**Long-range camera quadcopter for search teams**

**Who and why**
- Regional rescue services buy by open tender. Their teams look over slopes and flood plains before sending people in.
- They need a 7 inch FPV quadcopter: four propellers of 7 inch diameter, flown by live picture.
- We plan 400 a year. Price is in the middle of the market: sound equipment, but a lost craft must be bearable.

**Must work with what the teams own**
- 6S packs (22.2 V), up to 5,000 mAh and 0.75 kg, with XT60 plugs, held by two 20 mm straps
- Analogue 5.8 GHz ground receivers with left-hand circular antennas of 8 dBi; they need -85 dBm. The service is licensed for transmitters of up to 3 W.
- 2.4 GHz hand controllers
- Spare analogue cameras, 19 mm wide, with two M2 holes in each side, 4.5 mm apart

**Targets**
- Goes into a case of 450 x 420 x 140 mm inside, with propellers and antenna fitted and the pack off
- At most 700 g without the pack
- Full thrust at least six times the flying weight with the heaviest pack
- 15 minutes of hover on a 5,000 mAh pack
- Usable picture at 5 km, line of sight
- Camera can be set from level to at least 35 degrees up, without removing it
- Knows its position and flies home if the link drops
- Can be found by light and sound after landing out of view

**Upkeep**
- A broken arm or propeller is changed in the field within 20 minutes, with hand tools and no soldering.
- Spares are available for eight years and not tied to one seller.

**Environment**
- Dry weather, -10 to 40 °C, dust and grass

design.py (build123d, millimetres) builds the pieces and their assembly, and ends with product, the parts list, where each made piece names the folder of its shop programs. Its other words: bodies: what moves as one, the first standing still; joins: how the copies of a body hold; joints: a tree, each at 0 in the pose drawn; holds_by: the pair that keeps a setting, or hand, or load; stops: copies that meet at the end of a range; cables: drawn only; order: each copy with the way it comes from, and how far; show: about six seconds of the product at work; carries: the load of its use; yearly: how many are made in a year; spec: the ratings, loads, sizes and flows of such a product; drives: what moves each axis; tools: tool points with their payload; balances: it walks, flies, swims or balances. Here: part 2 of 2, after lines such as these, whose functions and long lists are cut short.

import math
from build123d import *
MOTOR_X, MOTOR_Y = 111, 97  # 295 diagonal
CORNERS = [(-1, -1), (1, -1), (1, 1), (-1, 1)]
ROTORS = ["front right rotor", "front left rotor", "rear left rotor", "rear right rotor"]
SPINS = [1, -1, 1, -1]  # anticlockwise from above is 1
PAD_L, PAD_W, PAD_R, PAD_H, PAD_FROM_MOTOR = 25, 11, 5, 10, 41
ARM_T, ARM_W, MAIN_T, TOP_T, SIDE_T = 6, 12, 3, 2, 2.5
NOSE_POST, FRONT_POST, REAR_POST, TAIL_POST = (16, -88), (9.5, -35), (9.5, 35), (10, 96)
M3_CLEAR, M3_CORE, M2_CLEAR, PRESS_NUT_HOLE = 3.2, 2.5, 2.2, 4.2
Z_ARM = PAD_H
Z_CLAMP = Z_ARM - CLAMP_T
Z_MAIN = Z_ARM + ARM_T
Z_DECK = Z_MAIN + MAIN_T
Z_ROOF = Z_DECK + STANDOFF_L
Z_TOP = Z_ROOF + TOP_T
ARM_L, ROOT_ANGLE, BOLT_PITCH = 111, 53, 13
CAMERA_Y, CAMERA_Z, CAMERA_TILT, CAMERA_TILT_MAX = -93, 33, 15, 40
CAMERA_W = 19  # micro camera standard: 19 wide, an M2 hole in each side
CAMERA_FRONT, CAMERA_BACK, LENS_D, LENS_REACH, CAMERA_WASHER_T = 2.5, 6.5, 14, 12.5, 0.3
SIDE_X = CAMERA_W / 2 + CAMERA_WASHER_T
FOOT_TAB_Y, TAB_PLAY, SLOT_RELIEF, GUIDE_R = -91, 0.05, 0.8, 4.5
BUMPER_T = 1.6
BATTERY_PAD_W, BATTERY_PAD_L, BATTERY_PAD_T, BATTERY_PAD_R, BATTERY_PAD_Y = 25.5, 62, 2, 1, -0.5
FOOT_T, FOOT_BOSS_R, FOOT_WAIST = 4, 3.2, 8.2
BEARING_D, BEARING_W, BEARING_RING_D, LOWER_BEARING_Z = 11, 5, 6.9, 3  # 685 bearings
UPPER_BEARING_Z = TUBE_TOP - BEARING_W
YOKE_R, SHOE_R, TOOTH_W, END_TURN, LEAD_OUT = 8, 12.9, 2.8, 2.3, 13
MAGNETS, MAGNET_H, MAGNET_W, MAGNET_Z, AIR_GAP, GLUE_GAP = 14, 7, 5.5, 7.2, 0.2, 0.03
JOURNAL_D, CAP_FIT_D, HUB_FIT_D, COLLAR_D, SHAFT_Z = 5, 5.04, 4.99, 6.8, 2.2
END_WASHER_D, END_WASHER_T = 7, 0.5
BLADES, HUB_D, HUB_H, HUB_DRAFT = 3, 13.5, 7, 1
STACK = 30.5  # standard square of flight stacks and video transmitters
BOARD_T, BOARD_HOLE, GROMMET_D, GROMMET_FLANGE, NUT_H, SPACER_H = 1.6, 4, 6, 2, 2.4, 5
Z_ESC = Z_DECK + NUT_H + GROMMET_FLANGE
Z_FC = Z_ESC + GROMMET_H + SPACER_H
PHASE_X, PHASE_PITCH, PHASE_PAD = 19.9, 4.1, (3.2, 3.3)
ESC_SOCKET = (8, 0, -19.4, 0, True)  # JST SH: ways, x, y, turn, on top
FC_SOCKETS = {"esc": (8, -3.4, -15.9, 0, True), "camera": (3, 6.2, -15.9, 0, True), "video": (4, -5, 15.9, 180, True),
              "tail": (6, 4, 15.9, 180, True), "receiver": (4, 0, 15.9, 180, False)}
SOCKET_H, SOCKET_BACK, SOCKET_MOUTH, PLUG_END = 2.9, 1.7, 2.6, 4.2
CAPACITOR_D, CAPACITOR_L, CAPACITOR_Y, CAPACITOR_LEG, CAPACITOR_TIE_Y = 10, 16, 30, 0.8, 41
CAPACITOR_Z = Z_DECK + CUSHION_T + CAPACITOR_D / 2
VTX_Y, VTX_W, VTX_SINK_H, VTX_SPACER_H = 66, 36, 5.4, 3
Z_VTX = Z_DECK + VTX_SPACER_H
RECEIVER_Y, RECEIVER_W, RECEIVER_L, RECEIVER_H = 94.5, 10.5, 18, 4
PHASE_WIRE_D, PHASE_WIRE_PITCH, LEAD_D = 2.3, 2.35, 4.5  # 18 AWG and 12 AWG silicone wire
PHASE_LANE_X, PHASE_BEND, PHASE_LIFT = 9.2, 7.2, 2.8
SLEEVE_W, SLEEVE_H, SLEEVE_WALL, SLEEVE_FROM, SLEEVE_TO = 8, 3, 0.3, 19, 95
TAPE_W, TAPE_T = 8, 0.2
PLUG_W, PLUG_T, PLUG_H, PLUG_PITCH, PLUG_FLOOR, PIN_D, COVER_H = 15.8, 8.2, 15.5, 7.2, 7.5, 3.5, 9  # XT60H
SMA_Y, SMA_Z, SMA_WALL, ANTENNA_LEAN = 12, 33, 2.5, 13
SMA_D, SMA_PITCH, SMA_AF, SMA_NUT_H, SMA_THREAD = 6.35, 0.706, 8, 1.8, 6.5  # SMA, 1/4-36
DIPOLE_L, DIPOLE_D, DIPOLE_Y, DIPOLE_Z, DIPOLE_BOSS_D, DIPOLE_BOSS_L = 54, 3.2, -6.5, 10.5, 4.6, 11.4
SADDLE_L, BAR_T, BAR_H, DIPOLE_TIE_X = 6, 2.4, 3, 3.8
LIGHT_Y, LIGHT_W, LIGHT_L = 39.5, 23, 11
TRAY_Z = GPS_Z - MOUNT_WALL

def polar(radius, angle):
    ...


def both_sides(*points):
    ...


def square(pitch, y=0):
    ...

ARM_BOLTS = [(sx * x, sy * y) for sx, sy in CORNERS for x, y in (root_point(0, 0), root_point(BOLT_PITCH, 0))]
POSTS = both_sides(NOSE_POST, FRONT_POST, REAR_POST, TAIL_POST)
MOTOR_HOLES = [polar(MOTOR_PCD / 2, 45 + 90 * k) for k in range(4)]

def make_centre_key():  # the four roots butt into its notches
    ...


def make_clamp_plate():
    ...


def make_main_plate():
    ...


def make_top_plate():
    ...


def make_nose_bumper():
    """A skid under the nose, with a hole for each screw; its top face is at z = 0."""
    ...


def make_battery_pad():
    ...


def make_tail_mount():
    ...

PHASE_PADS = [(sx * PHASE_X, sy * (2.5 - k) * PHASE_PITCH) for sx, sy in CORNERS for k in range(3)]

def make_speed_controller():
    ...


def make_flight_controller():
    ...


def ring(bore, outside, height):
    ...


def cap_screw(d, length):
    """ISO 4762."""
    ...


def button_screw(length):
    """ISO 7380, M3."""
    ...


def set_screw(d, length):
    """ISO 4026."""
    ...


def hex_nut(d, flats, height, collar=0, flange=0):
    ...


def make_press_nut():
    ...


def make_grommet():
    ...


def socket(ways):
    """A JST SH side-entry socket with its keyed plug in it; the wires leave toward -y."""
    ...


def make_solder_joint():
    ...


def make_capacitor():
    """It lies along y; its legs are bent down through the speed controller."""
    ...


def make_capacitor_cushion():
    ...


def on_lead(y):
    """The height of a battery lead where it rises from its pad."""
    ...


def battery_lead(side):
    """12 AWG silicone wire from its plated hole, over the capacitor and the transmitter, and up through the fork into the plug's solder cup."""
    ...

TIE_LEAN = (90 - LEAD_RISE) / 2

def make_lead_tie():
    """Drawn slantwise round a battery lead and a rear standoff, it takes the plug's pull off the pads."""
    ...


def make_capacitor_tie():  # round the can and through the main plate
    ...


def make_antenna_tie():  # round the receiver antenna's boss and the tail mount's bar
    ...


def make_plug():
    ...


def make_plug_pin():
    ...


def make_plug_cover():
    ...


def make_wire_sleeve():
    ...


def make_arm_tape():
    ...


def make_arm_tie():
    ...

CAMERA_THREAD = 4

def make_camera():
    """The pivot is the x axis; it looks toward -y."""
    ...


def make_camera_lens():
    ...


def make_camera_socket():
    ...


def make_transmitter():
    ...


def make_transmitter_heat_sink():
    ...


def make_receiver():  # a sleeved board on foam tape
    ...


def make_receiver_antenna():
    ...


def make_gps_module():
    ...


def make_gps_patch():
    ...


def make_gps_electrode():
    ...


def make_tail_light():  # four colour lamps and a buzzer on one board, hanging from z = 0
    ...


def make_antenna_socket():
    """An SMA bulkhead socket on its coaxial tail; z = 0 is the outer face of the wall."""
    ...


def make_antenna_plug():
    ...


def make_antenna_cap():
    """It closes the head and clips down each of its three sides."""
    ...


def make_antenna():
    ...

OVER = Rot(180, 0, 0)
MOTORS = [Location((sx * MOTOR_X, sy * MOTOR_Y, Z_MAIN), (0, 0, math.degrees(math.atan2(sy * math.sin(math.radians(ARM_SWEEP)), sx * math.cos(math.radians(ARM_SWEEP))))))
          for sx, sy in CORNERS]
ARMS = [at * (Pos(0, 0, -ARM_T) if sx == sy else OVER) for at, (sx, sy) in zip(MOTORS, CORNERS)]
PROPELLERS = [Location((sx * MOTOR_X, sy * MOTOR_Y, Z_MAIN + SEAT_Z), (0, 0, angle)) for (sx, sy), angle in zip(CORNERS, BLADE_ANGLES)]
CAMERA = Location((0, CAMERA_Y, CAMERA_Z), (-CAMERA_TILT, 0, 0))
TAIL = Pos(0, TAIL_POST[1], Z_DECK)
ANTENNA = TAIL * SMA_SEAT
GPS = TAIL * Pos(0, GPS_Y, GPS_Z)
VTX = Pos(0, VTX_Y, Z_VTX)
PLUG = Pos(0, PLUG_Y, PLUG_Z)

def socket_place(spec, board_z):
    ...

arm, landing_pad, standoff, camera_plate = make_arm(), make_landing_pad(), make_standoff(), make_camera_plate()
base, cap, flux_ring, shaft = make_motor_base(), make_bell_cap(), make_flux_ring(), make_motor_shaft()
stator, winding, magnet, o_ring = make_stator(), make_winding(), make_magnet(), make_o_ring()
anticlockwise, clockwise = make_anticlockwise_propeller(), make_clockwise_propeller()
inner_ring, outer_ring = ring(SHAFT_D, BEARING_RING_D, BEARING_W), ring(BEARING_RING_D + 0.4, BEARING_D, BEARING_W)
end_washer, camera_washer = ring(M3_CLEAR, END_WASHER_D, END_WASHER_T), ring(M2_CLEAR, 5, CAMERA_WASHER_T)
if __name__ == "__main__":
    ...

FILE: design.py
    spacer, transmitter_spacer = ring(M3_CLEAR, 5, SPACER_H), ring(M3_CLEAR, 5, VTX_SPACER_H)
    button = {length: button_screw(length) for length in (5, 8, 10, 12, 14, 35)}
    motor_screw, camera_screw = cap_screw(3, 10), cap_screw(2, 6)
    nut, lock_nut, propeller_nut, press_nut = hex_nut(3, 5.5, NUT_H), hex_nut(3, 5.5, NUT_H, 1.6), hex_nut(5, 8, 4.5, 2, 11.5), make_press_nut()
    grommet, solder_joint, sleeve, tape, pin = make_grommet(), make_solder_joint(), make_wire_sleeve(), make_arm_tape(), make_plug_pin()
    sockets, lead_tie, arm_tie, antenna_tie = {ways: socket(ways) for ways in (3, 4, 6, 8)}, make_lead_tie(), make_arm_tie(), make_antenna_tie()
    assembly = Compound(children=[
        Pos(0, 0, Z_MAIN) * make_main_plate(),  # Main plate-1
        Pos(0, 0, Z_CLAMP) * make_clamp_plate(),  # Clamp plate-1
        Pos(0, 0, Z_ARM) * make_centre_key(),  # Centre key-1
        *[at * arm for at in ARMS],  # Arm
        *[Pos(x, y, Z_DECK) * press_nut for x, y in ARM_BOLTS],  # Press nut
        *[Pos(x, y, Z_CLAMP) * OVER * button[14] for x, y in ARM_BOLTS],  # Arm bolt
        *[at * Pos(-PAD_FROM_MOTOR, 0, -Z_MAIN) * landing_pad for at in MOTORS],  # Landing pad
        *[Pos(x, y, Z_DECK) * standoff for x, y in POSTS],  # Standoff
        Pos(0, 0, Z_MAIN) * make_nose_bumper(),  # Nose bumper-1
        *[Pos(x, y, Z_MAIN - BUMPER_T) * OVER * button[10] for x, y in POSTS[:2]],  # Nose screw
        *[Pos(x, y, Z_MAIN) * OVER * button[8] for x, y in POSTS[2:]],  # Floor screw
        Pos(0, 0, Z_ROOF) * make_top_plate(),  # Top plate-1
        *[Pos(x, y, Z_TOP) * button[8] for x, y in POSTS[:4]],  # Front top screw
        *[Pos(x, y, Z_TOP) * button[8] for x, y in POSTS[4:]],  # Rear top screw
        Pos(0, BATTERY_PAD_Y, Z_TOP) * make_battery_pad(),  # Battery pad-1
        *[at * base for at in MOTORS],  # Motor base
        *[at * Pos(x, y, -ARM_T) * OVER * motor_screw for at in MOTORS for x, y in MOTOR_HOLES],  # Motor screw
        *[at * stator for at in MOTORS],  # Stator
        *[at * winding for at in MOTORS],  # Winding
        *[at * Pos(0, 0, z) * outer_ring for at in MOTORS for z in (LOWER_BEARING_Z, UPPER_BEARING_Z)],  # Bearing outer ring
        *[at * Pos(0, 0, z) * inner_ring for at in MOTORS for z in (LOWER_BEARING_Z, UPPER_BEARING_Z)],  # Bearing inner ring
        *[at * shaft for at in MOTORS],  # Motor shaft
        *[at * cap for at in MOTORS],  # Bell cap
        *[at * flux_ring for at in MOTORS],  # Flux ring
        *[at * Rot(0, 0, k * 360 / MAGNETS) * magnet for at in MOTORS for k in range(MAGNETS)],  # Magnet
        *[at * Pos(0, 0, (SHAFT_Z + LOWER_BEARING_Z) / 2) * o_ring for at in MOTORS],  # Shaft O-ring
        *[at * Pos(0, 0, SHAFT_Z - END_WASHER_T) * end_washer for at in MOTORS],  # Shaft washer
        *[at * Pos(0, 0, SHAFT_Z - END_WASHER_T) * OVER * button[5] for at in MOTORS],  # Shaft screw
        *[at * anticlockwise for at in PROPELLERS[0::2]],  # Anticlockwise propeller
        *[at * clockwise for at in PROPELLERS[1::2]],  # Clockwise propeller
        *[at * Pos(0, 0, HUB_H) * propeller_nut for at in PROPELLERS],  # Propeller nut
        *[at * sleeve for at in MOTORS],  # Wire sleeve
        *[at * tape for at in MOTORS],  # Arm tape
        *[at * Pos(TAPE_W / 2 - SLEEVE_TO, 0, 0) * Rot(0, 0, 90 - 90 * sx) * Plane.YZ.location * arm_tie for at, (sx, sy) in zip(MOTORS, CORNERS)],  # Arm tie
        *[Pos(x, y, Z_CLAMP) * OVER * button[35] for x, y in square(STACK)],  # Stack screw
        *[Pos(x, y, Z_DECK) * nut for x, y in square(STACK)],  # Stack nut
        *[Pos(x, y, z) * grommet for z in (Z_ESC, Z_FC) for x, y in square(STACK)],  # Grommet
        *[Pos(x, y, Z_FC - GROMMET_FLANGE - SPACER_H) * spacer for x, y in square(STACK)],  # Stack spacer
        *[Pos(x, y, Z_FC + BOARD_T + GROMMET_FLANGE) * lock_nut for x, y in square(STACK)],  # Stack lock nut
        Pos(0, 0, Z_ESC) * make_speed_controller(),  # Speed controller-1
        Pos(0, 0, Z_FC) * make_flight_controller(),  # Flight controller-1
        *[at * sockets[8] for at in (socket_place(ESC_SOCKET, Z_ESC), socket_place(FC_SOCKETS["esc"], Z_FC))],  # Eight-way socket
        *[socket_place(FC_SOCKETS[name], Z_FC) * sockets[4] for name in ("video", "receiver")],  # Four-way socket
        socket_place(FC_SOCKETS["tail"], Z_FC) * sockets[6],  # Six-way socket-1
        socket_place(FC_SOCKETS["camera"], Z_FC) * sockets[3],  # Three-way socket-1
        *[Pos(x, y, Z_ESC + BOARD_T) * solder_joint for x, y in PHASE_PADS],  # Solder joint
        Pos(0, CAPACITOR_Y, CAPACITOR_Z) * make_capacitor(),  # Capacitor-1
        Pos(0, CAPACITOR_Y + CAPACITOR_L / 2, Z_DECK) * make_capacitor_cushion(),  # Capacitor cushion-1
        Pos(0, CAPACITOR_TIE_Y, CAPACITOR_Z) * Plane.XZ.location * make_capacitor_tie(),  # Capacitor tie-1
        Pos(0, 0, 0) * battery_lead(-1),  # Plus lead-1
        Pos(0, 0, 0) * battery_lead(1),  # Minus lead-1
        *[Pos(0, REAR_POST[1], on_lead(REAR_POST[1])) * Rot(-TIE_LEAN, 0, 0) * Rot(0, turn, 0) * lead_tie for turn in (180, 0)],  # Lead tie
        PLUG * make_plug(),  # Battery plug-1
        *[PLUG * Pos(x, y) * pin for x, y in both_sides((PLUG_PITCH / 2, 0))],  # Plug pin
        PLUG * make_plug_cover(),  # Plug cover-1
        *[Pos(x, CAMERA_Y, CAMERA_Z) * Plane.YZ.location * camera_plate for x in (-SIDE_X - SIDE_T, SIDE_X)],  # Camera plate
        CAMERA * make_camera(),  # Camera-1
        CAMERA * make_camera_lens(),  # Camera lens-1
        CAMERA * make_camera_socket(),  # Camera socket-1
        *[CAMERA * Rot(0, side * 90, 0) * Pos(0, 0, CAMERA_W / 2) * camera_washer for side in (-1, 1)],  # Camera washer
        *[CAMERA * Rot(0, side * 90, 0) * Pos(0, 0, SIDE_X + SIDE_T) * camera_screw for side in (-1, 1)],  # Camera screw
        *[CAMERA * Pos(0, GUIDE_R, 0) * Rot(0, side * 90, 0) * Pos(0, 0, CAMERA_W / 2 - CAMERA_THREAD + 6) * set_screw(2, 6) for side in (-1, 1)],  # Tilt guide screw
        VTX * make_transmitter(),  # Video transmitter-1
        VTX * make_transmitter_heat_sink(),  # Transmitter heat sink-1
        *[Pos(x, y, Z_MAIN) * OVER * button[12] for x, y in square(STACK, VTX_Y)],  # Transmitter screw
        *[Pos(x, y, Z_DECK) * transmitter_spacer for x, y in square(STACK, VTX_Y)],  # Transmitter spacer
        *[Pos(x, y, Z_VTX + BOARD_T) * lock_nut for x, y in square(STACK, VTX_Y)],  # Transmitter nut
        Pos(0, RECEIVER_Y, Z_DECK) * make_receiver(),  # Receiver-1
        TAIL * make_tail_mount(),  # Tail mount-1
        TAIL * Pos(0, DIPOLE_Y, DIPOLE_Z) * make_receiver_antenna(),  # Receiver antenna-1
        *[TAIL * Pos(x, y, DIPOLE_Z) * Plane.YZ.location * antenna_tie for x, y in both_sides((DIPOLE_TIE_X, DIPOLE_Y))],  # Antenna tie
        GPS * make_gps_module(),  # GPS module-1
        GPS * make_gps_patch(),  # GPS patch-1
        GPS * make_gps_electrode(),  # GPS electrode-1
        TAIL * Pos(0, LIGHT_Y, TRAY_Z) * make_tail_light(),  # Tail light-1
        ANTENNA * make_antenna_socket(),  # Antenna socket-1
        ANTENNA * hex_nut(SMA_D, SMA_AF, SMA_NUT_H),  # Antenna nut-1
        ANTENNA * make_antenna_plug(),  # Antenna plug-1
        ANTENNA * make_antenna(),  # Video antenna-1
        ANTENNA * make_antenna_cap(),  # Antenna cap-1
    ])


# ---- Product

def copies(piece, *numbers):
    return [f"{piece}-{n}" for n in numbers]


def run(piece, count, first=1):
    return copies(piece, *range(first, first + count))


def propeller_of(n):
    return f"{'Anticlockwise' if SPINS[n - 1] > 0 else 'Clockwise'} propeller-{(n + 1) // 2}"


def magnets_of(n):
    return run("Magnet", MAGNETS, (n - 1) * MAGNETS + 1)


def step(put, way=None, travel=30, **more):
    return {"put": put if isinstance(put, list) else [put], **({"from": list(way), "travel": travel} if way else {}), **more}


ABOVE, BELOW, LEFT, RIGHT, AHEAD = (0, 0, 1), (0, 0, -1), (-1, 0, 0), (1, 0, 0), (0, -1, 0)
ANTENNA_UP = (0, *polar(1, 90 - ANTENNA_LEAN))
ANTENNA_DOWN = tuple(-v for v in ANTENNA_UP)


def motor_steps(n):
    # The shaft goes through the upper bearing while a tube in the empty lower seat backs its inner ring.
    # The lower bearing follows under a punch that bears on both its rings, with the foot screwed to the nest and the shaft's tip backed.
    bearing = lambda k: [f"Bearing outer ring-{k}", f"Bearing inner ring-{k}"]
    return [{"group": f"bell {n}", "steps": [step(f"Bell cap-{n}"), step(f"Motor shaft-{n}", BELOW), step(f"Flux ring-{n}", BELOW), step(magnets_of(n), BELOW)]},
            {"group": f"motor {n}", "steps": [step(f"Motor base-{n}"), step(bearing(2 * n), ABOVE), step([f"Stator-{n}", f"Winding-{n}"], ABOVE), step(f"@bell {n}", ABOVE),
                                              step(bearing(2 * n - 1), BELOW), step(f"Shaft O-ring-{n}", BELOW), step(f"Shaft washer-{n}", BELOW), step(f"Shaft screw-{n}", BELOW)]},
            step(f"@motor {n}", ABOVE), step(run("Motor screw", 4, 4 * n - 3), BELOW)]


def stop(at, way, place=Location(), body="frame"):
    """A point on a cable's way, with its heading there."""
    point = (place * Pos(*at)).position
    return [body, [round(v, 2) for v in point], [round(v, 3) for v in ((place * Pos(*(Vector(*at) + Vector(*way)))).position - point).normalized()]]


def wire(d, colour, *stops):
    return {"d": d, "finish": f"{colour} rubber", "through": list(stops)}


def phase_wire(n, k):
    """Wire k of motor n: through the sleeve, in an arch over plate edge and arm bolt, and as one of a bundle of three round the grommet to its pad."""
    (sx, sy), motor, across = CORNERS[n], MOTORS[n], (k - 1) * PHASE_WIRE_PITCH
    x, y = PHASE_PADS[3 * n + 2 - k]
    low, on_top = Z_ESC + BOARD_T + PHASE_LIFT, (k == 1) * PHASE_WIRE_PITCH * math.sin(math.radians(60))
    lane, half_way = PHASE_LANE_X + across / 2, PHASE_BEND * math.sqrt(0.5)
    bend_x, bend_y = lane + PHASE_BEND, abs(y) + PHASE_BEND
    return wire(PHASE_WIRE_D, "black",
                *[stop((-u, -sx * sy * across, SLEEVE_H / 2), (-1, 0, 0), motor) for u in (LEAD_OUT, SLEEVE_FROM + 1, SLEEVE_TO)],
                stop((-ARM_L, -sx * sy * across, 9 + on_top / 3), (-1, 0, 0.5), motor),
                stop((sx * (lane + 1.5 + 0.2 * across), sy * (27 - 0.5 * across), low + on_top), (-0.5 * sx, -sy, 0.03)),
                stop((sx * lane, sy * 20, low + on_top), (0, -sy, 0)), stop((sx * lane, sy * bend_y, low + on_top), (0, -sy, -on_top / 20)),
                stop((sx * (bend_x - half_way), sy * (bend_y - half_way), low + 0.6 * on_top), (sx, -sy, -on_top / 7)),
                stop((sx * bend_x, y, low + 0.1 * on_top - 0.3), (sx, 0, -0.1 - on_top / 20)), stop((x - sx * PHASE_PAD[0] / 2, y, low - 0.37), (sx, 0, -0.1)))


def from_socket(spec, board_z, across=0):
    return stop((across, -PLUG_END, SOCKET_H / 2), AHEAD, socket_place(spec, board_z))


def back(point):
    return [point[0], point[1], [-v for v in point[2]]]


HARNESS = ["red", "black", "white", "white", "white", "white", "yellow", "blue"]
# Rails and what they feed:
# - Pack, 6S, 22.2 V (25.2 V full), 56 A in a climb and 180 A for a second or two: XT60 plug, two 12 AWG leads, speed controller, with a clamp diode on each board.
#   There is no fuse: each gate driver trips on a short, the flight controller watches volts and amps and cuts the throttle back to 60 A within two seconds, a radio switch disarms, and pulling the plug isolates.
# - Four bridges on the speed controller, 20.4 A in the phases at rated torque and 52 A at the peak: three 18 AWG wires to each motor.
#   They brake it, and comparators sense its rotor against a star point; there is no brake or encoder.
# - Pack, 0.7 A: eight-way harness to the flight controller, with four motor commands, the current signal and telemetry.
# - 9 V, 1 A from the flight controller: video transmitter (four-way lead with video and control), coaxial cable to the antenna socket.
# - 5 V, 0.8 A from the flight controller: camera (three wires), receiver (four), satellite module, tail light and buzzer (a forked six-way lead).
# - 3.3 V, 0.3 A on each board: processors, inertial sensor, barometer, overlay chip, memory card. USB feeds this rail of the flight controller and nothing else.
cables = [
    *[phase_wire(n, k) for n in range(4) for k in range(3)],
    *[wire(0.8, colour, from_socket(ESC_SOCKET, Z_ESC, k - 3.5), stop((k - 3.5 + FC_SOCKETS["esc"][1] / 2, -28.5, (Z_ESC + Z_FC + SOCKET_H) / 2 + BOARD_T), (-0.3, 0.2, 1)),
           back(from_socket(FC_SOCKETS["esc"], Z_FC, k - 3.5))) for k, colour in enumerate(HARNESS)],
    *[wire(0.9, colour, from_socket(FC_SOCKETS["camera"], Z_FC, k - 1), stop((1.2 * k + 2.3, -35, 36.5), (-0.3, -1, -0.2)), stop((1.2 * k - 6, -56, 29), (0, -1, 0)),
           stop((k - 1, CAMERA_BACK + 3.6, CAMERA_W / 2 - 2), AHEAD, CAMERA, "camera")) for k, colour in enumerate(["red", "black", "yellow"])],
    wire(1.8, "black", from_socket(FC_SOCKETS["video"], Z_FC), stop((-14.8, 34, 35), (-0.1, 1, -0.4)), stop((-7.5, -VTX_W / 2, BOARD_T + SOCKET_H / 2), (0.3, 1, 0), VTX)),
    wire(1.8, "black", from_socket(FC_SOCKETS["receiver"], Z_FC), stop((0, 43, 33.4), (0, 1, 0)), stop((8, 77, 31.5), (0.1, 1, -0.15)), stop((5.5, 87, 24.8), (-0.3, 1, -0.25)),
         stop((3.5, RECEIVER_Y - 3, Z_DECK + RECEIVER_H), (-0.2, 1, -0.5))),
    wire(1.8, "red", from_socket(FC_SOCKETS["tail"], Z_FC, -1), stop((2.5, 33, 47), (-0.3, 1, 0.6)), stop((-5, 50, 49.5), (-0.4, 1, -0.15)), stop((-7.5, 72, 40), (0, 1, -0.45)),
         stop((-3.5, 92, 34.6), (0.1, 1, 0)), stop((-3.5, 100, 34.4), (0, 1, -0.1)), stop((-4, 113, 34.5), (0.2, 1, 0.3)), stop((0, -8, -SOCKET_H), ABOVE, GPS)),
    wire(1.6, "black", from_socket(FC_SOCKETS["tail"], Z_FC, 2), stop((-0.5, 33, 47), (-0.35, 1, 0.6)), stop((-8, 48, 47.5), (-0.3, 1, -0.3)), stop((-9.8, 66, 36), (0, 1, -0.5)),
         stop((-8.5, 81, 30.3), (0.15, 1, -0.5)), stop((-5, 89, 25.2), (0.45, 1, -0.3)), stop((-3.5, 100, 25), (-0.1, 1, 0.1)), stop((-7, 115, 29), (0, 1, 0.5)),
         stop((-8, LIGHT_Y - LIGHT_L / 2, TRAY_Z - BOARD_T), (0, 1, 0.7), TAIL)),
    wire(1.8, "#b87a55", stop((0, VTX_W / 2 + 1, BOARD_T + 1.7), (0, 1, 0), VTX), stop((0, 95, 25.6), (0, 1, 0.15)), stop((0, 0, -SMA_WALL - 7), ABOVE, ANTENNA)),
    wire(1.1, "black", stop((3, RECEIVER_Y + 4, Z_DECK + RECEIVER_H), (0, -1, 0.6)), stop((1.8, DIPOLE_Y, DIPOLE_Z - DIPOLE_BOSS_D / 2), (0, -1, 0.8), TAIL)),
]


def made(folder, material, finish):
    return {"folder": folder, "material": material, "finish": finish}


def unit(name, finish, grams, material, **more):
    return {"bought": name, "finish": finish, "grams": grams, "material": material, **more}


def thread(d, pitch, start, end, male=False):
    return {"male": male, "d": d, "pitch": pitch, "from": list(start), "to": list(end)}


ARM_SHEET = "3K carbon fibre laminate"
LAMINATE = "phenolic laminate"
PRINTED = "PA12"
CARBON, BLACK_STEEL, ANODISED = "#2b2b2d plastic", "blackened steel", "black anodised"
STATOR = "wound motor stator 2806.5, 12 teeth, 1300 rpm/V on 14 poles, 25.2 V 52 A"
XT60, FPV_CAMERA = "XT60H-M battery plug 60 A", "analogue FPV camera 19 mm, 800 TVL, 5 V 0.6 W"
TRANSMITTER, GPS_UNIT = "video transmitter 5.8 GHz 2.5 W, 9 V 1 A", "GPS module 25 x 25, 5 V 0.25 W"
VIDEO_ANTENNA = "video antenna 5.8 GHz LHCP, SMA"
CABLE_TIE = "cable tie 2.5 x 100, trimmed"
FOUR = range(1, 5)
THREAD_LOCKED = [
    *zip(run("Shaft screw", 4), run("Motor shaft", 4)), *zip(run("Motor screw", 16), [base for base in run("Motor base", 4) for _ in FOUR]),
    *zip(run("Arm bolt", 8), run("Press nut", 8)), *zip(run("Stack screw", 4), run("Stack nut", 4)),
    *zip(run("Nose screw", 2) + run("Floor screw", 6), run("Standoff", 8)), *zip(run("Front top screw", 4) + run("Rear top screw", 4), run("Standoff", 8)),
    *[(screw, "Camera-1") for screw in run("Camera screw", 2) + run("Tilt guide screw", 2)], ("Antenna nut-1", "Antenna socket-1")]

product = {
    "name": "7 inch FPV quadcopter",
    "yearly": 400,
    "pieces": {
        "Main plate": made("main_plate", LAMINATE, CARBON),
        "Clamp plate": made("clamp_plate", LAMINATE, CARBON),
        "Centre key": made("centre_key", LAMINATE, CARBON),
        "Arm": made("arm", ARM_SHEET, CARBON),
        "Top plate": made("top_plate", LAMINATE, CARBON),
        "Camera plate": made("camera_plate", LAMINATE, CARBON),
        "Standoff": made("standoff", "aluminium 6061-T6", ANODISED),
        "Nose bumper": made("nose_bumper", PRINTED, "black plastic"),
        "Tail mount": made("tail_mount", PRINTED, "#a5c8c6 plastic"),
        "Landing pad": made("landing_pad", "foam", "black rubber"),
        "Battery pad": made("battery_pad", "rubber EPDM", "#262626 rubber"),
        "Motor base": made("motor_base", "aluminium 6061-T6", ANODISED),
        "Bell cap": made("bell_cap", "aluminium 6061-T6", ANODISED),
        "Flux ring": made("flux_ring", "mild steel S235", "black paint"),
        "Motor shaft": made("motor_shaft", "stainless steel 303", "stainless steel"),
        "Anticlockwise propeller": made("anticlockwise_propeller", "PA6-GF30", "#16171b plastic"),
        "Clockwise propeller": made("clockwise_propeller", "PA6-GF30", "#16171b plastic"),
        "Speed controller": made("speed_controller", "FR4", "black plastic"),
        "Flight controller": made("flight_controller", "FR4", "black plastic"),
        "Press nut": {"bought": "CLINCH M3", "finish": BLACK_STEEL},  # the knurled kind for laminate
        "Arm bolt": {"bought": "ISO7380 M3x14", "finish": BLACK_STEEL},
        "Nose screw": {"bought": "ISO7380 M3x10", "finish": BLACK_STEEL},
        "Floor screw": {"bought": "ISO7380 M3x8", "finish": BLACK_STEEL},
        "Front top screw": {"bought": "ISO7380 M3x8", "finish": "stainless steel"},
        "Rear top screw": {"bought": "ISO7380 M3x8", "finish": BLACK_STEEL},
        "Motor screw": {"bought": "ISO4762 M3x10", "finish": BLACK_STEEL},
        "Stack screw": {"bought": "ISO7380 M3x35", "finish": BLACK_STEEL},
        "Stack nut": {"bought": "ISO4032 M3"},
        "Stack lock nut": {"bought": "ISO10511 M3", "finish": BLACK_STEEL},
        "Camera screw": {"bought": "ISO4762 M2x6", "finish": BLACK_STEEL},
        "Tilt guide screw": {"bought": "ISO4026 M2x6", "finish": BLACK_STEEL},
        "Camera washer": {"bought": "ISO7089 M2"},
        "Transmitter screw": {"bought": "ISO7380 M3x12", "finish": BLACK_STEEL},
        "Transmitter nut": {"bought": "ISO10511 M3", "finish": BLACK_STEEL},
        "Shaft screw": {"bought": "ISO7380 M3x5"},
        "Shaft washer": {"bought": "ISO7089 M3", "finish": "brass"},
        "Shaft O-ring": {"bought": "ORING 5x1"},
        "Bearing outer ring": {"bought": "BEARING 685"},
        "Bearing inner ring": {"bought": "BEARING 685"},
        "Stator": unit(STATOR, "#55595c paint", 10.5, "electrical steel M270-35A"),
        "Winding": unit(STATOR, "#40261a paint", 12, "copper"),
        "Magnet": unit("neodymium arc magnet N52SH 7 x 5.5 x 1.3", "nickel", 0.4, "neodymium"),
        "Propeller nut": unit("flanged nylon-insert nut DIN 6926 M5", "zinc steel", 1.6, "steel", threads=[thread(5, 0.8, (0, 0, 0), (0, 0, 6.5))]),
        "Wire sleeve": unit("heat-shrink sleeve 6 mm, 76 long", "black rubber", 0.6, "rubber"),
        "Arm tape": unit("cloth tape 8 mm", "#3a3938 rubber", 0.2, "fabric"),
        "Arm tie": unit(CABLE_TIE, "black plastic", 0.15, "PA6"),
        "Grommet": unit("silicone board grommet M3 for a 4 mm hole", "#d9b441 rubber", 0.1, "silicone"),
        "Stack spacer": unit("nylon spacer 3.2 x 5 x 5", "black plastic", 0.1, "PA6"),
        "Transmitter spacer": unit("nylon spacer 3.2 x 5 x 3", "black plastic", 0.05, "PA6"),
        "Eight-way socket": unit("JST SH connector, 8 ways", "white plastic", 0.3, "PA6"),
        "Six-way socket": unit("JST SH connector, 6 ways", "white plastic", 0.2, "PA6"),
        "Four-way socket": unit("JST SH connector, 4 ways", "white plastic", 0.15, "PA6"),
        "Three-way socket": unit("JST SH connector, 3 ways", "white plastic", 0.1, "PA6"),
        "Solder joint": unit("solder terminal of a motor wire, SAC305", "tin", 0.15, "tin"),
        "Capacitor": unit("low-ESR electrolytic capacitor 470 uF 35 V, 10 x 16", "black plastic", 2, "aluminium"),
        "Capacitor cushion": unit("double-sided foam tape 8 x 14 x 2", "black rubber", 0.05, "foam"),
        "Capacitor tie": unit(CABLE_TIE, "black plastic", 0.15, "PA6"),
        "Plus lead": unit("red silicone wire 12 AWG", "#d8283c rubber", 5.5, "copper"),
        "Minus lead": unit("black silicone wire 12 AWG", "black rubber", 5.5, "copper"),
        "Lead tie": unit(CABLE_TIE, "black plastic", 0.1, "PA6"),
        "Battery plug": unit(XT60, "#f9a03f plastic", 1.4, "PA6"),
        "Plug pin": unit(XT60, "gold", 1.2, "brass"),
        "Plug cover": unit("XT60H clip-on cover", "#3b3a3e plastic", 0.6, "PA6"),
        "Camera": unit(FPV_CAMERA, "black plastic", 8.5, "ABS",  # its threads are brass inserts
                       threads=[thread(2, 0.4, (side * CAMERA_W / 2, y, 0), (side * (CAMERA_W / 2 - CAMERA_THREAD), y, 0)) for side in (-1, 1) for y in (0, GUIDE_R)]),
        "Camera lens": unit(FPV_CAMERA, "#24202e plastic", 0.1, "glass"),
        "Camera socket": unit(FPV_CAMERA, "white plastic", 0.2, "PA6"),
        "Video transmitter": unit(TRANSMITTER, "black plastic", 8, "FR4"),
        "Transmitter heat sink": unit(TRANSMITTER, "#b0283c paint", 11, "aluminium"),
        "Receiver": unit("radio receiver 2.4 GHz, 5 V 0.5 W", "black plastic", 1.5, "FR4"),
        "Receiver antenna": unit("T dipole antenna 2.4 GHz", "#38383a plastic", 1.5, "PVC"),
        "Antenna tie": unit(CABLE_TIE, "black plastic", 0.1, "PA6"),
        "GPS module": unit(GPS_UNIT, "tin", 4, "FR4"),
        "GPS patch": unit(GPS_UNIT, "#c99488 paint", 9, "ceramic"),
        "GPS electrode": unit(GPS_UNIT, "#c4c4c8 paint", 0.1, "silver"),
        "Tail light": unit("LED and buzzer board, 5 V 1 W", "white plastic", 2.5, "FR4"),
        "Antenna socket": unit("SMA bulkhead socket", "gold", 2.5, "brass", threads=[thread(SMA_D, SMA_PITCH, (0, 0, SMA_THREAD), (0, 0, -SMA_WALL), True)]),
        "Antenna nut": unit("SMA nut 1/4-36", "gold", 0.4, "brass", threads=[thread(SMA_D, SMA_PITCH, (0, 0, 0), (0, 0, SMA_NUT_H))]),
        "Antenna plug": unit(VIDEO_ANTENNA, "gold", 2.2, "brass", threads=[thread(SMA_D, SMA_PITCH, (0, 0, SMA_NUT_H + 0.7), (0, 0, SMA_THREAD))]),
        "Video antenna": unit(VIDEO_ANTENNA, "black plastic", 5, "PC"),
        "Antenna cap": unit(VIDEO_ANTENNA, "#f5bd48 plastic", 0.8, "PC"),
    },
    "bodies": {
        "frame": ["Main plate-1"],
        **{name: [*[f"{piece}-{n}" for piece in ("Motor shaft", "Bell cap", "Flux ring", "Shaft O-ring", "Shaft washer", "Shaft screw", "Propeller nut")],
                  *run("Bearing inner ring", 2, 2 * n - 1), *magnets_of(n), propeller_of(n)] for n, name in zip(FOUR, ROTORS)},
        "camera": ["Camera-1", "Camera lens-1", "Camera socket-1", *run("Camera washer", 2), *run("Camera screw", 2), *run("Tilt guide screw", 2)],
    },

    "joins": [
        *[[nut, "Main plate-1", "press"] for nut in run("Press nut", 8)],
        *[join for n in FOUR for join in (
            [f"Landing pad-{n}", f"Arm-{n}", "glue"], [f"Wire sleeve-{n}", f"Arm tape-{n}", "glue"], [f"Arm tape-{n}", f"Arm-{n}", "glue"], [f"Arm tie-{n}", f"Arm tape-{n}", "tie"],
            [f"Stator-{n}", f"Motor base-{n}", "glue"], [f"Motor shaft-{n}", f"Bell cap-{n}", "press"],
            [f"Flux ring-{n}", f"Bell cap-{n}", "press"],  # with retaining compound
            *[[outer, f"Motor base-{n}", "press"] for outer in run("Bearing outer ring", 2, 2 * n - 1)],  # a light press with retaining compound
            *[[inner, f"Motor shaft-{n}", "press"] for inner in run("Bearing inner ring", 2, 2 * n - 1)],  # a push fit between collar and O-ring
            *[[magnet, f"Flux ring-{n}", "glue"] for magnet in magnets_of(n)])],
        *[[part, "Speed controller-1", "solder"] for part in ("Eight-way socket-1", "Capacitor-1", "Plus lead-1", "Minus lead-1", *run("Solder joint", 12))],
        *[[part, "Flight controller-1", "solder"] for part in ("Eight-way socket-2", "Three-way socket-1", "Six-way socket-1", *run("Four-way socket", 2))],
        ["Plus lead-1", "Plug pin-1", "solder"], ["Minus lead-1", "Plug pin-2", "solder"],
        *[[pin, "Battery plug-1", "press"] for pin in run("Plug pin", 2)],  # the plug comes with its barbed pins in place
        ["Plug cover-1", "Battery plug-1", "snap"],
        *[[tie, held, "tie"] for tie, *pair in zip(run("Lead tie", 2), ("Plus lead-1", "Minus lead-1"), run("Standoff", 2, 5)) for held in pair],
        *[["Capacitor tie-1", held, "tie"] for held in ("Capacitor-1", "Main plate-1")], *[["Capacitor cushion-1", held, "glue"] for held in ("Capacitor-1", "Main plate-1")],
        *[[tie, held, "tie"] for tie in run("Antenna tie", 2) for held in ("Receiver antenna-1", "Tail mount-1")],
        *[["Tail mount-1", post, "press"] for post in run("Standoff", 2, 7)],  # its slit sleeves are pushed on by hand
        ["Battery pad-1", "Top plate-1", "glue"],
        ["Receiver-1", "Main plate-1", "glue"], ["GPS module-1", "Tail mount-1", "glue"], ["Tail light-1", "Tail mount-1", "glue"],  # double-sided foam tape
        *[[screw, held_in, "glue"] for screw, held_in in THREAD_LOCKED],  # thread lock that a key undoes
    ],
    "joints": [
        *[{"name": name, "type": "hinge", "on": "frame", "moves": name, "at": [sx * MOTOR_X, sy * MOTOR_Y, Z_MAIN + UPPER_BEARING_Z], "axis": [0, 0, spin]}
          for name, (sx, sy), spin in zip(ROTORS, CORNERS, SPINS)],
        {"name": "camera tilt", "type": "hinge", "on": "frame", "moves": "camera", "at": [0, CAMERA_Y, CAMERA_Z], "axis": [-1, 0, 0],
         "range": [-CAMERA_TILT, CAMERA_TILT_MAX - CAMERA_TILT], "holds_by": ["Camera washer-1", "Camera plate-1"]},  # squeezed by the pivot screws
    ],
    "stops": [{"joint": "camera tilt", "at": at, "between": ["Tilt guide screw-1", "Camera plate-1"]} for at in (-CAMERA_TILT, CAMERA_TILT_MAX - CAMERA_TILT)],
    "drives": [{"joint": name, "by": [f"Stator-{n}", f"Flux ring-{n}"], "rated": 0.15, "peak": 0.38, "speed": 173400, "brake": False} for n, name in zip(FOUR, ROTORS)],
    "tools": [{"on": "Battery pad-1", "at": [0, BATTERY_PAD_Y, Z_TOP + BATTERY_PAD_T], "payload_kg": 0.75}],  # the pack, which the pilot straps on
    "balances": True,
    "cables": cables,
    "order": [
        step("Main plate-1"), step(run("Press nut", 8), ABOVE),
        step(run("Standoff", 8), ABOVE), step("Nose bumper-1", BELOW), step(run("Nose screw", 2), BELOW), step(run("Floor screw", 6), BELOW),
        step("Centre key-1", BELOW), step(run("Arm", 4), BELOW), step("Clamp plate-1", BELOW), step(run("Arm bolt", 8), BELOW),
        step(run("Stack screw", 4), BELOW, 45), step(run("Stack nut", 4), ABOVE),
        *[each for n in FOUR for each in motor_steps(n)],
        step(run("Wire sleeve", 4), ABOVE), step(run("Arm tape", 4), in_place="wound"), step(run("Arm tie", 4), in_place="wound"),
        step(run("Transmitter screw", 4), BELOW), step(run("Transmitter spacer", 4), ABOVE, 40), step(["Video transmitter-1", "Transmitter heat sink-1"], ABOVE, 40),
        step(run("Transmitter nut", 4), ABOVE, 40), step("Receiver-1", ABOVE, 40),
        {"group": "tail", "steps": [step("Tail mount-1"), step(["GPS module-1", "GPS patch-1", "GPS electrode-1"], ABOVE), step("Tail light-1", BELOW),
                                    step("Antenna socket-1", ANTENNA_DOWN), step("Antenna nut-1", ANTENNA_UP), step("Receiver antenna-1", AHEAD), step(run("Antenna tie", 2), in_place="wound")]},
        step("@tail", ABOVE, 45), step("Capacitor cushion-1", ABOVE, 40),
        {"group": "battery lead", "steps": [step(["Battery plug-1", *run("Plug pin", 2)]), step("Plus lead-1", BELOW), step("Minus lead-1", BELOW),
                                            step("Plug cover-1", along="Plus lead-1")]},  # slid up the leads and snapped on after soldering
        {"group": "speed controller", "steps": [step("Speed controller-1"), step("Eight-way socket-1", ABOVE), step("Capacitor-1", ABOVE), step("@battery lead", ABOVE), step(run("Grommet", 4), ABOVE)]},
        step("@speed controller", ABOVE, 45), step(["Capacitor tie-1", *run("Lead tie", 2)], in_place="wound"), step(run("Solder joint", 12), ABOVE, 40), step(run("Stack spacer", 4), ABOVE),
        {"group": "flight controller", "steps": [step("Flight controller-1"), step(["Eight-way socket-2", "Three-way socket-1", "Six-way socket-1", "Four-way socket-1"], ABOVE),
                                                 step("Four-way socket-2", BELOW), step(run("Grommet", 4, 5), ABOVE)]},
        step("@flight controller", ABOVE), step(run("Stack lock nut", 4), ABOVE),
        {"group": "camera", "steps": [step(["Camera-1", "Camera lens-1", "Camera socket-1"]), step("Camera washer-1", LEFT), step("Camera plate-1", LEFT), step(["Camera screw-1", "Tilt guide screw-1"], LEFT),
                                      step("Camera washer-2", RIGHT), step("Camera plate-2", RIGHT), step(["Camera screw-2", "Tilt guide screw-2"], RIGHT)]},
        step("@camera", ABOVE, 45),
        step("Top plate-1", path=[[0, 0, 3], [0, -30, 0], [0, 0, 50]]), step([*run("Front top screw", 4), *run("Rear top screw", 2)], ABOVE),
        step("Rear top screw-3", path=[[0, 0, 10], [-20, 0, 0]]), step("Rear top screw-4", path=[[0, 0, 10], [20, 0, 0]]),
        step("Battery pad-1", ABOVE), step(run("Landing pad", 4), BELOW), step(["Antenna plug-1", "Video antenna-1", "Antenna cap-1"], ANTENNA_UP),
        step([propeller_of(n) for n in FOUR], ABOVE), step(run("Propeller nut", 4), ABOVE),
    ],
    "show": [
        {"move": {"camera tilt": -CAMERA_TILT}, "seconds": 0.7},
        {"move": {"camera tilt": CAMERA_TILT_MAX - CAMERA_TILT}, "seconds": 1},
        {"move": {name: 360 for name in ROTORS}, "seconds": 1.3, "steady": True},
        {"move": {name: 2880 for name in ROTORS}, "seconds": 3, "steady": True},
    ],
    "carries": [{"on": ["Battery pad-1"], "newtons": 7.5}],
    "spec": {"grams": 600, "volts": 22.2,
             "loads": [*[{"on": f"Motor base-{n}", "newtons": 27, "way": list(ABOVE), "at": [sx * MOTOR_X, sy * MOTOR_Y, Z_MAIN + FOOT_T]} for n, (sx, sy) in zip(FOUR, CORNERS)],  # full thrust
                       {"on": "Top plate-1", "newtons": 61, "way": list(BELOW), "at": [0, BATTERY_PAD_Y, Z_TOP]}],  # the pack at full thrust
             "mates": [["Main plate-1", "holes 30.5"], ["Arm-1", "PCD 19"]]},
}
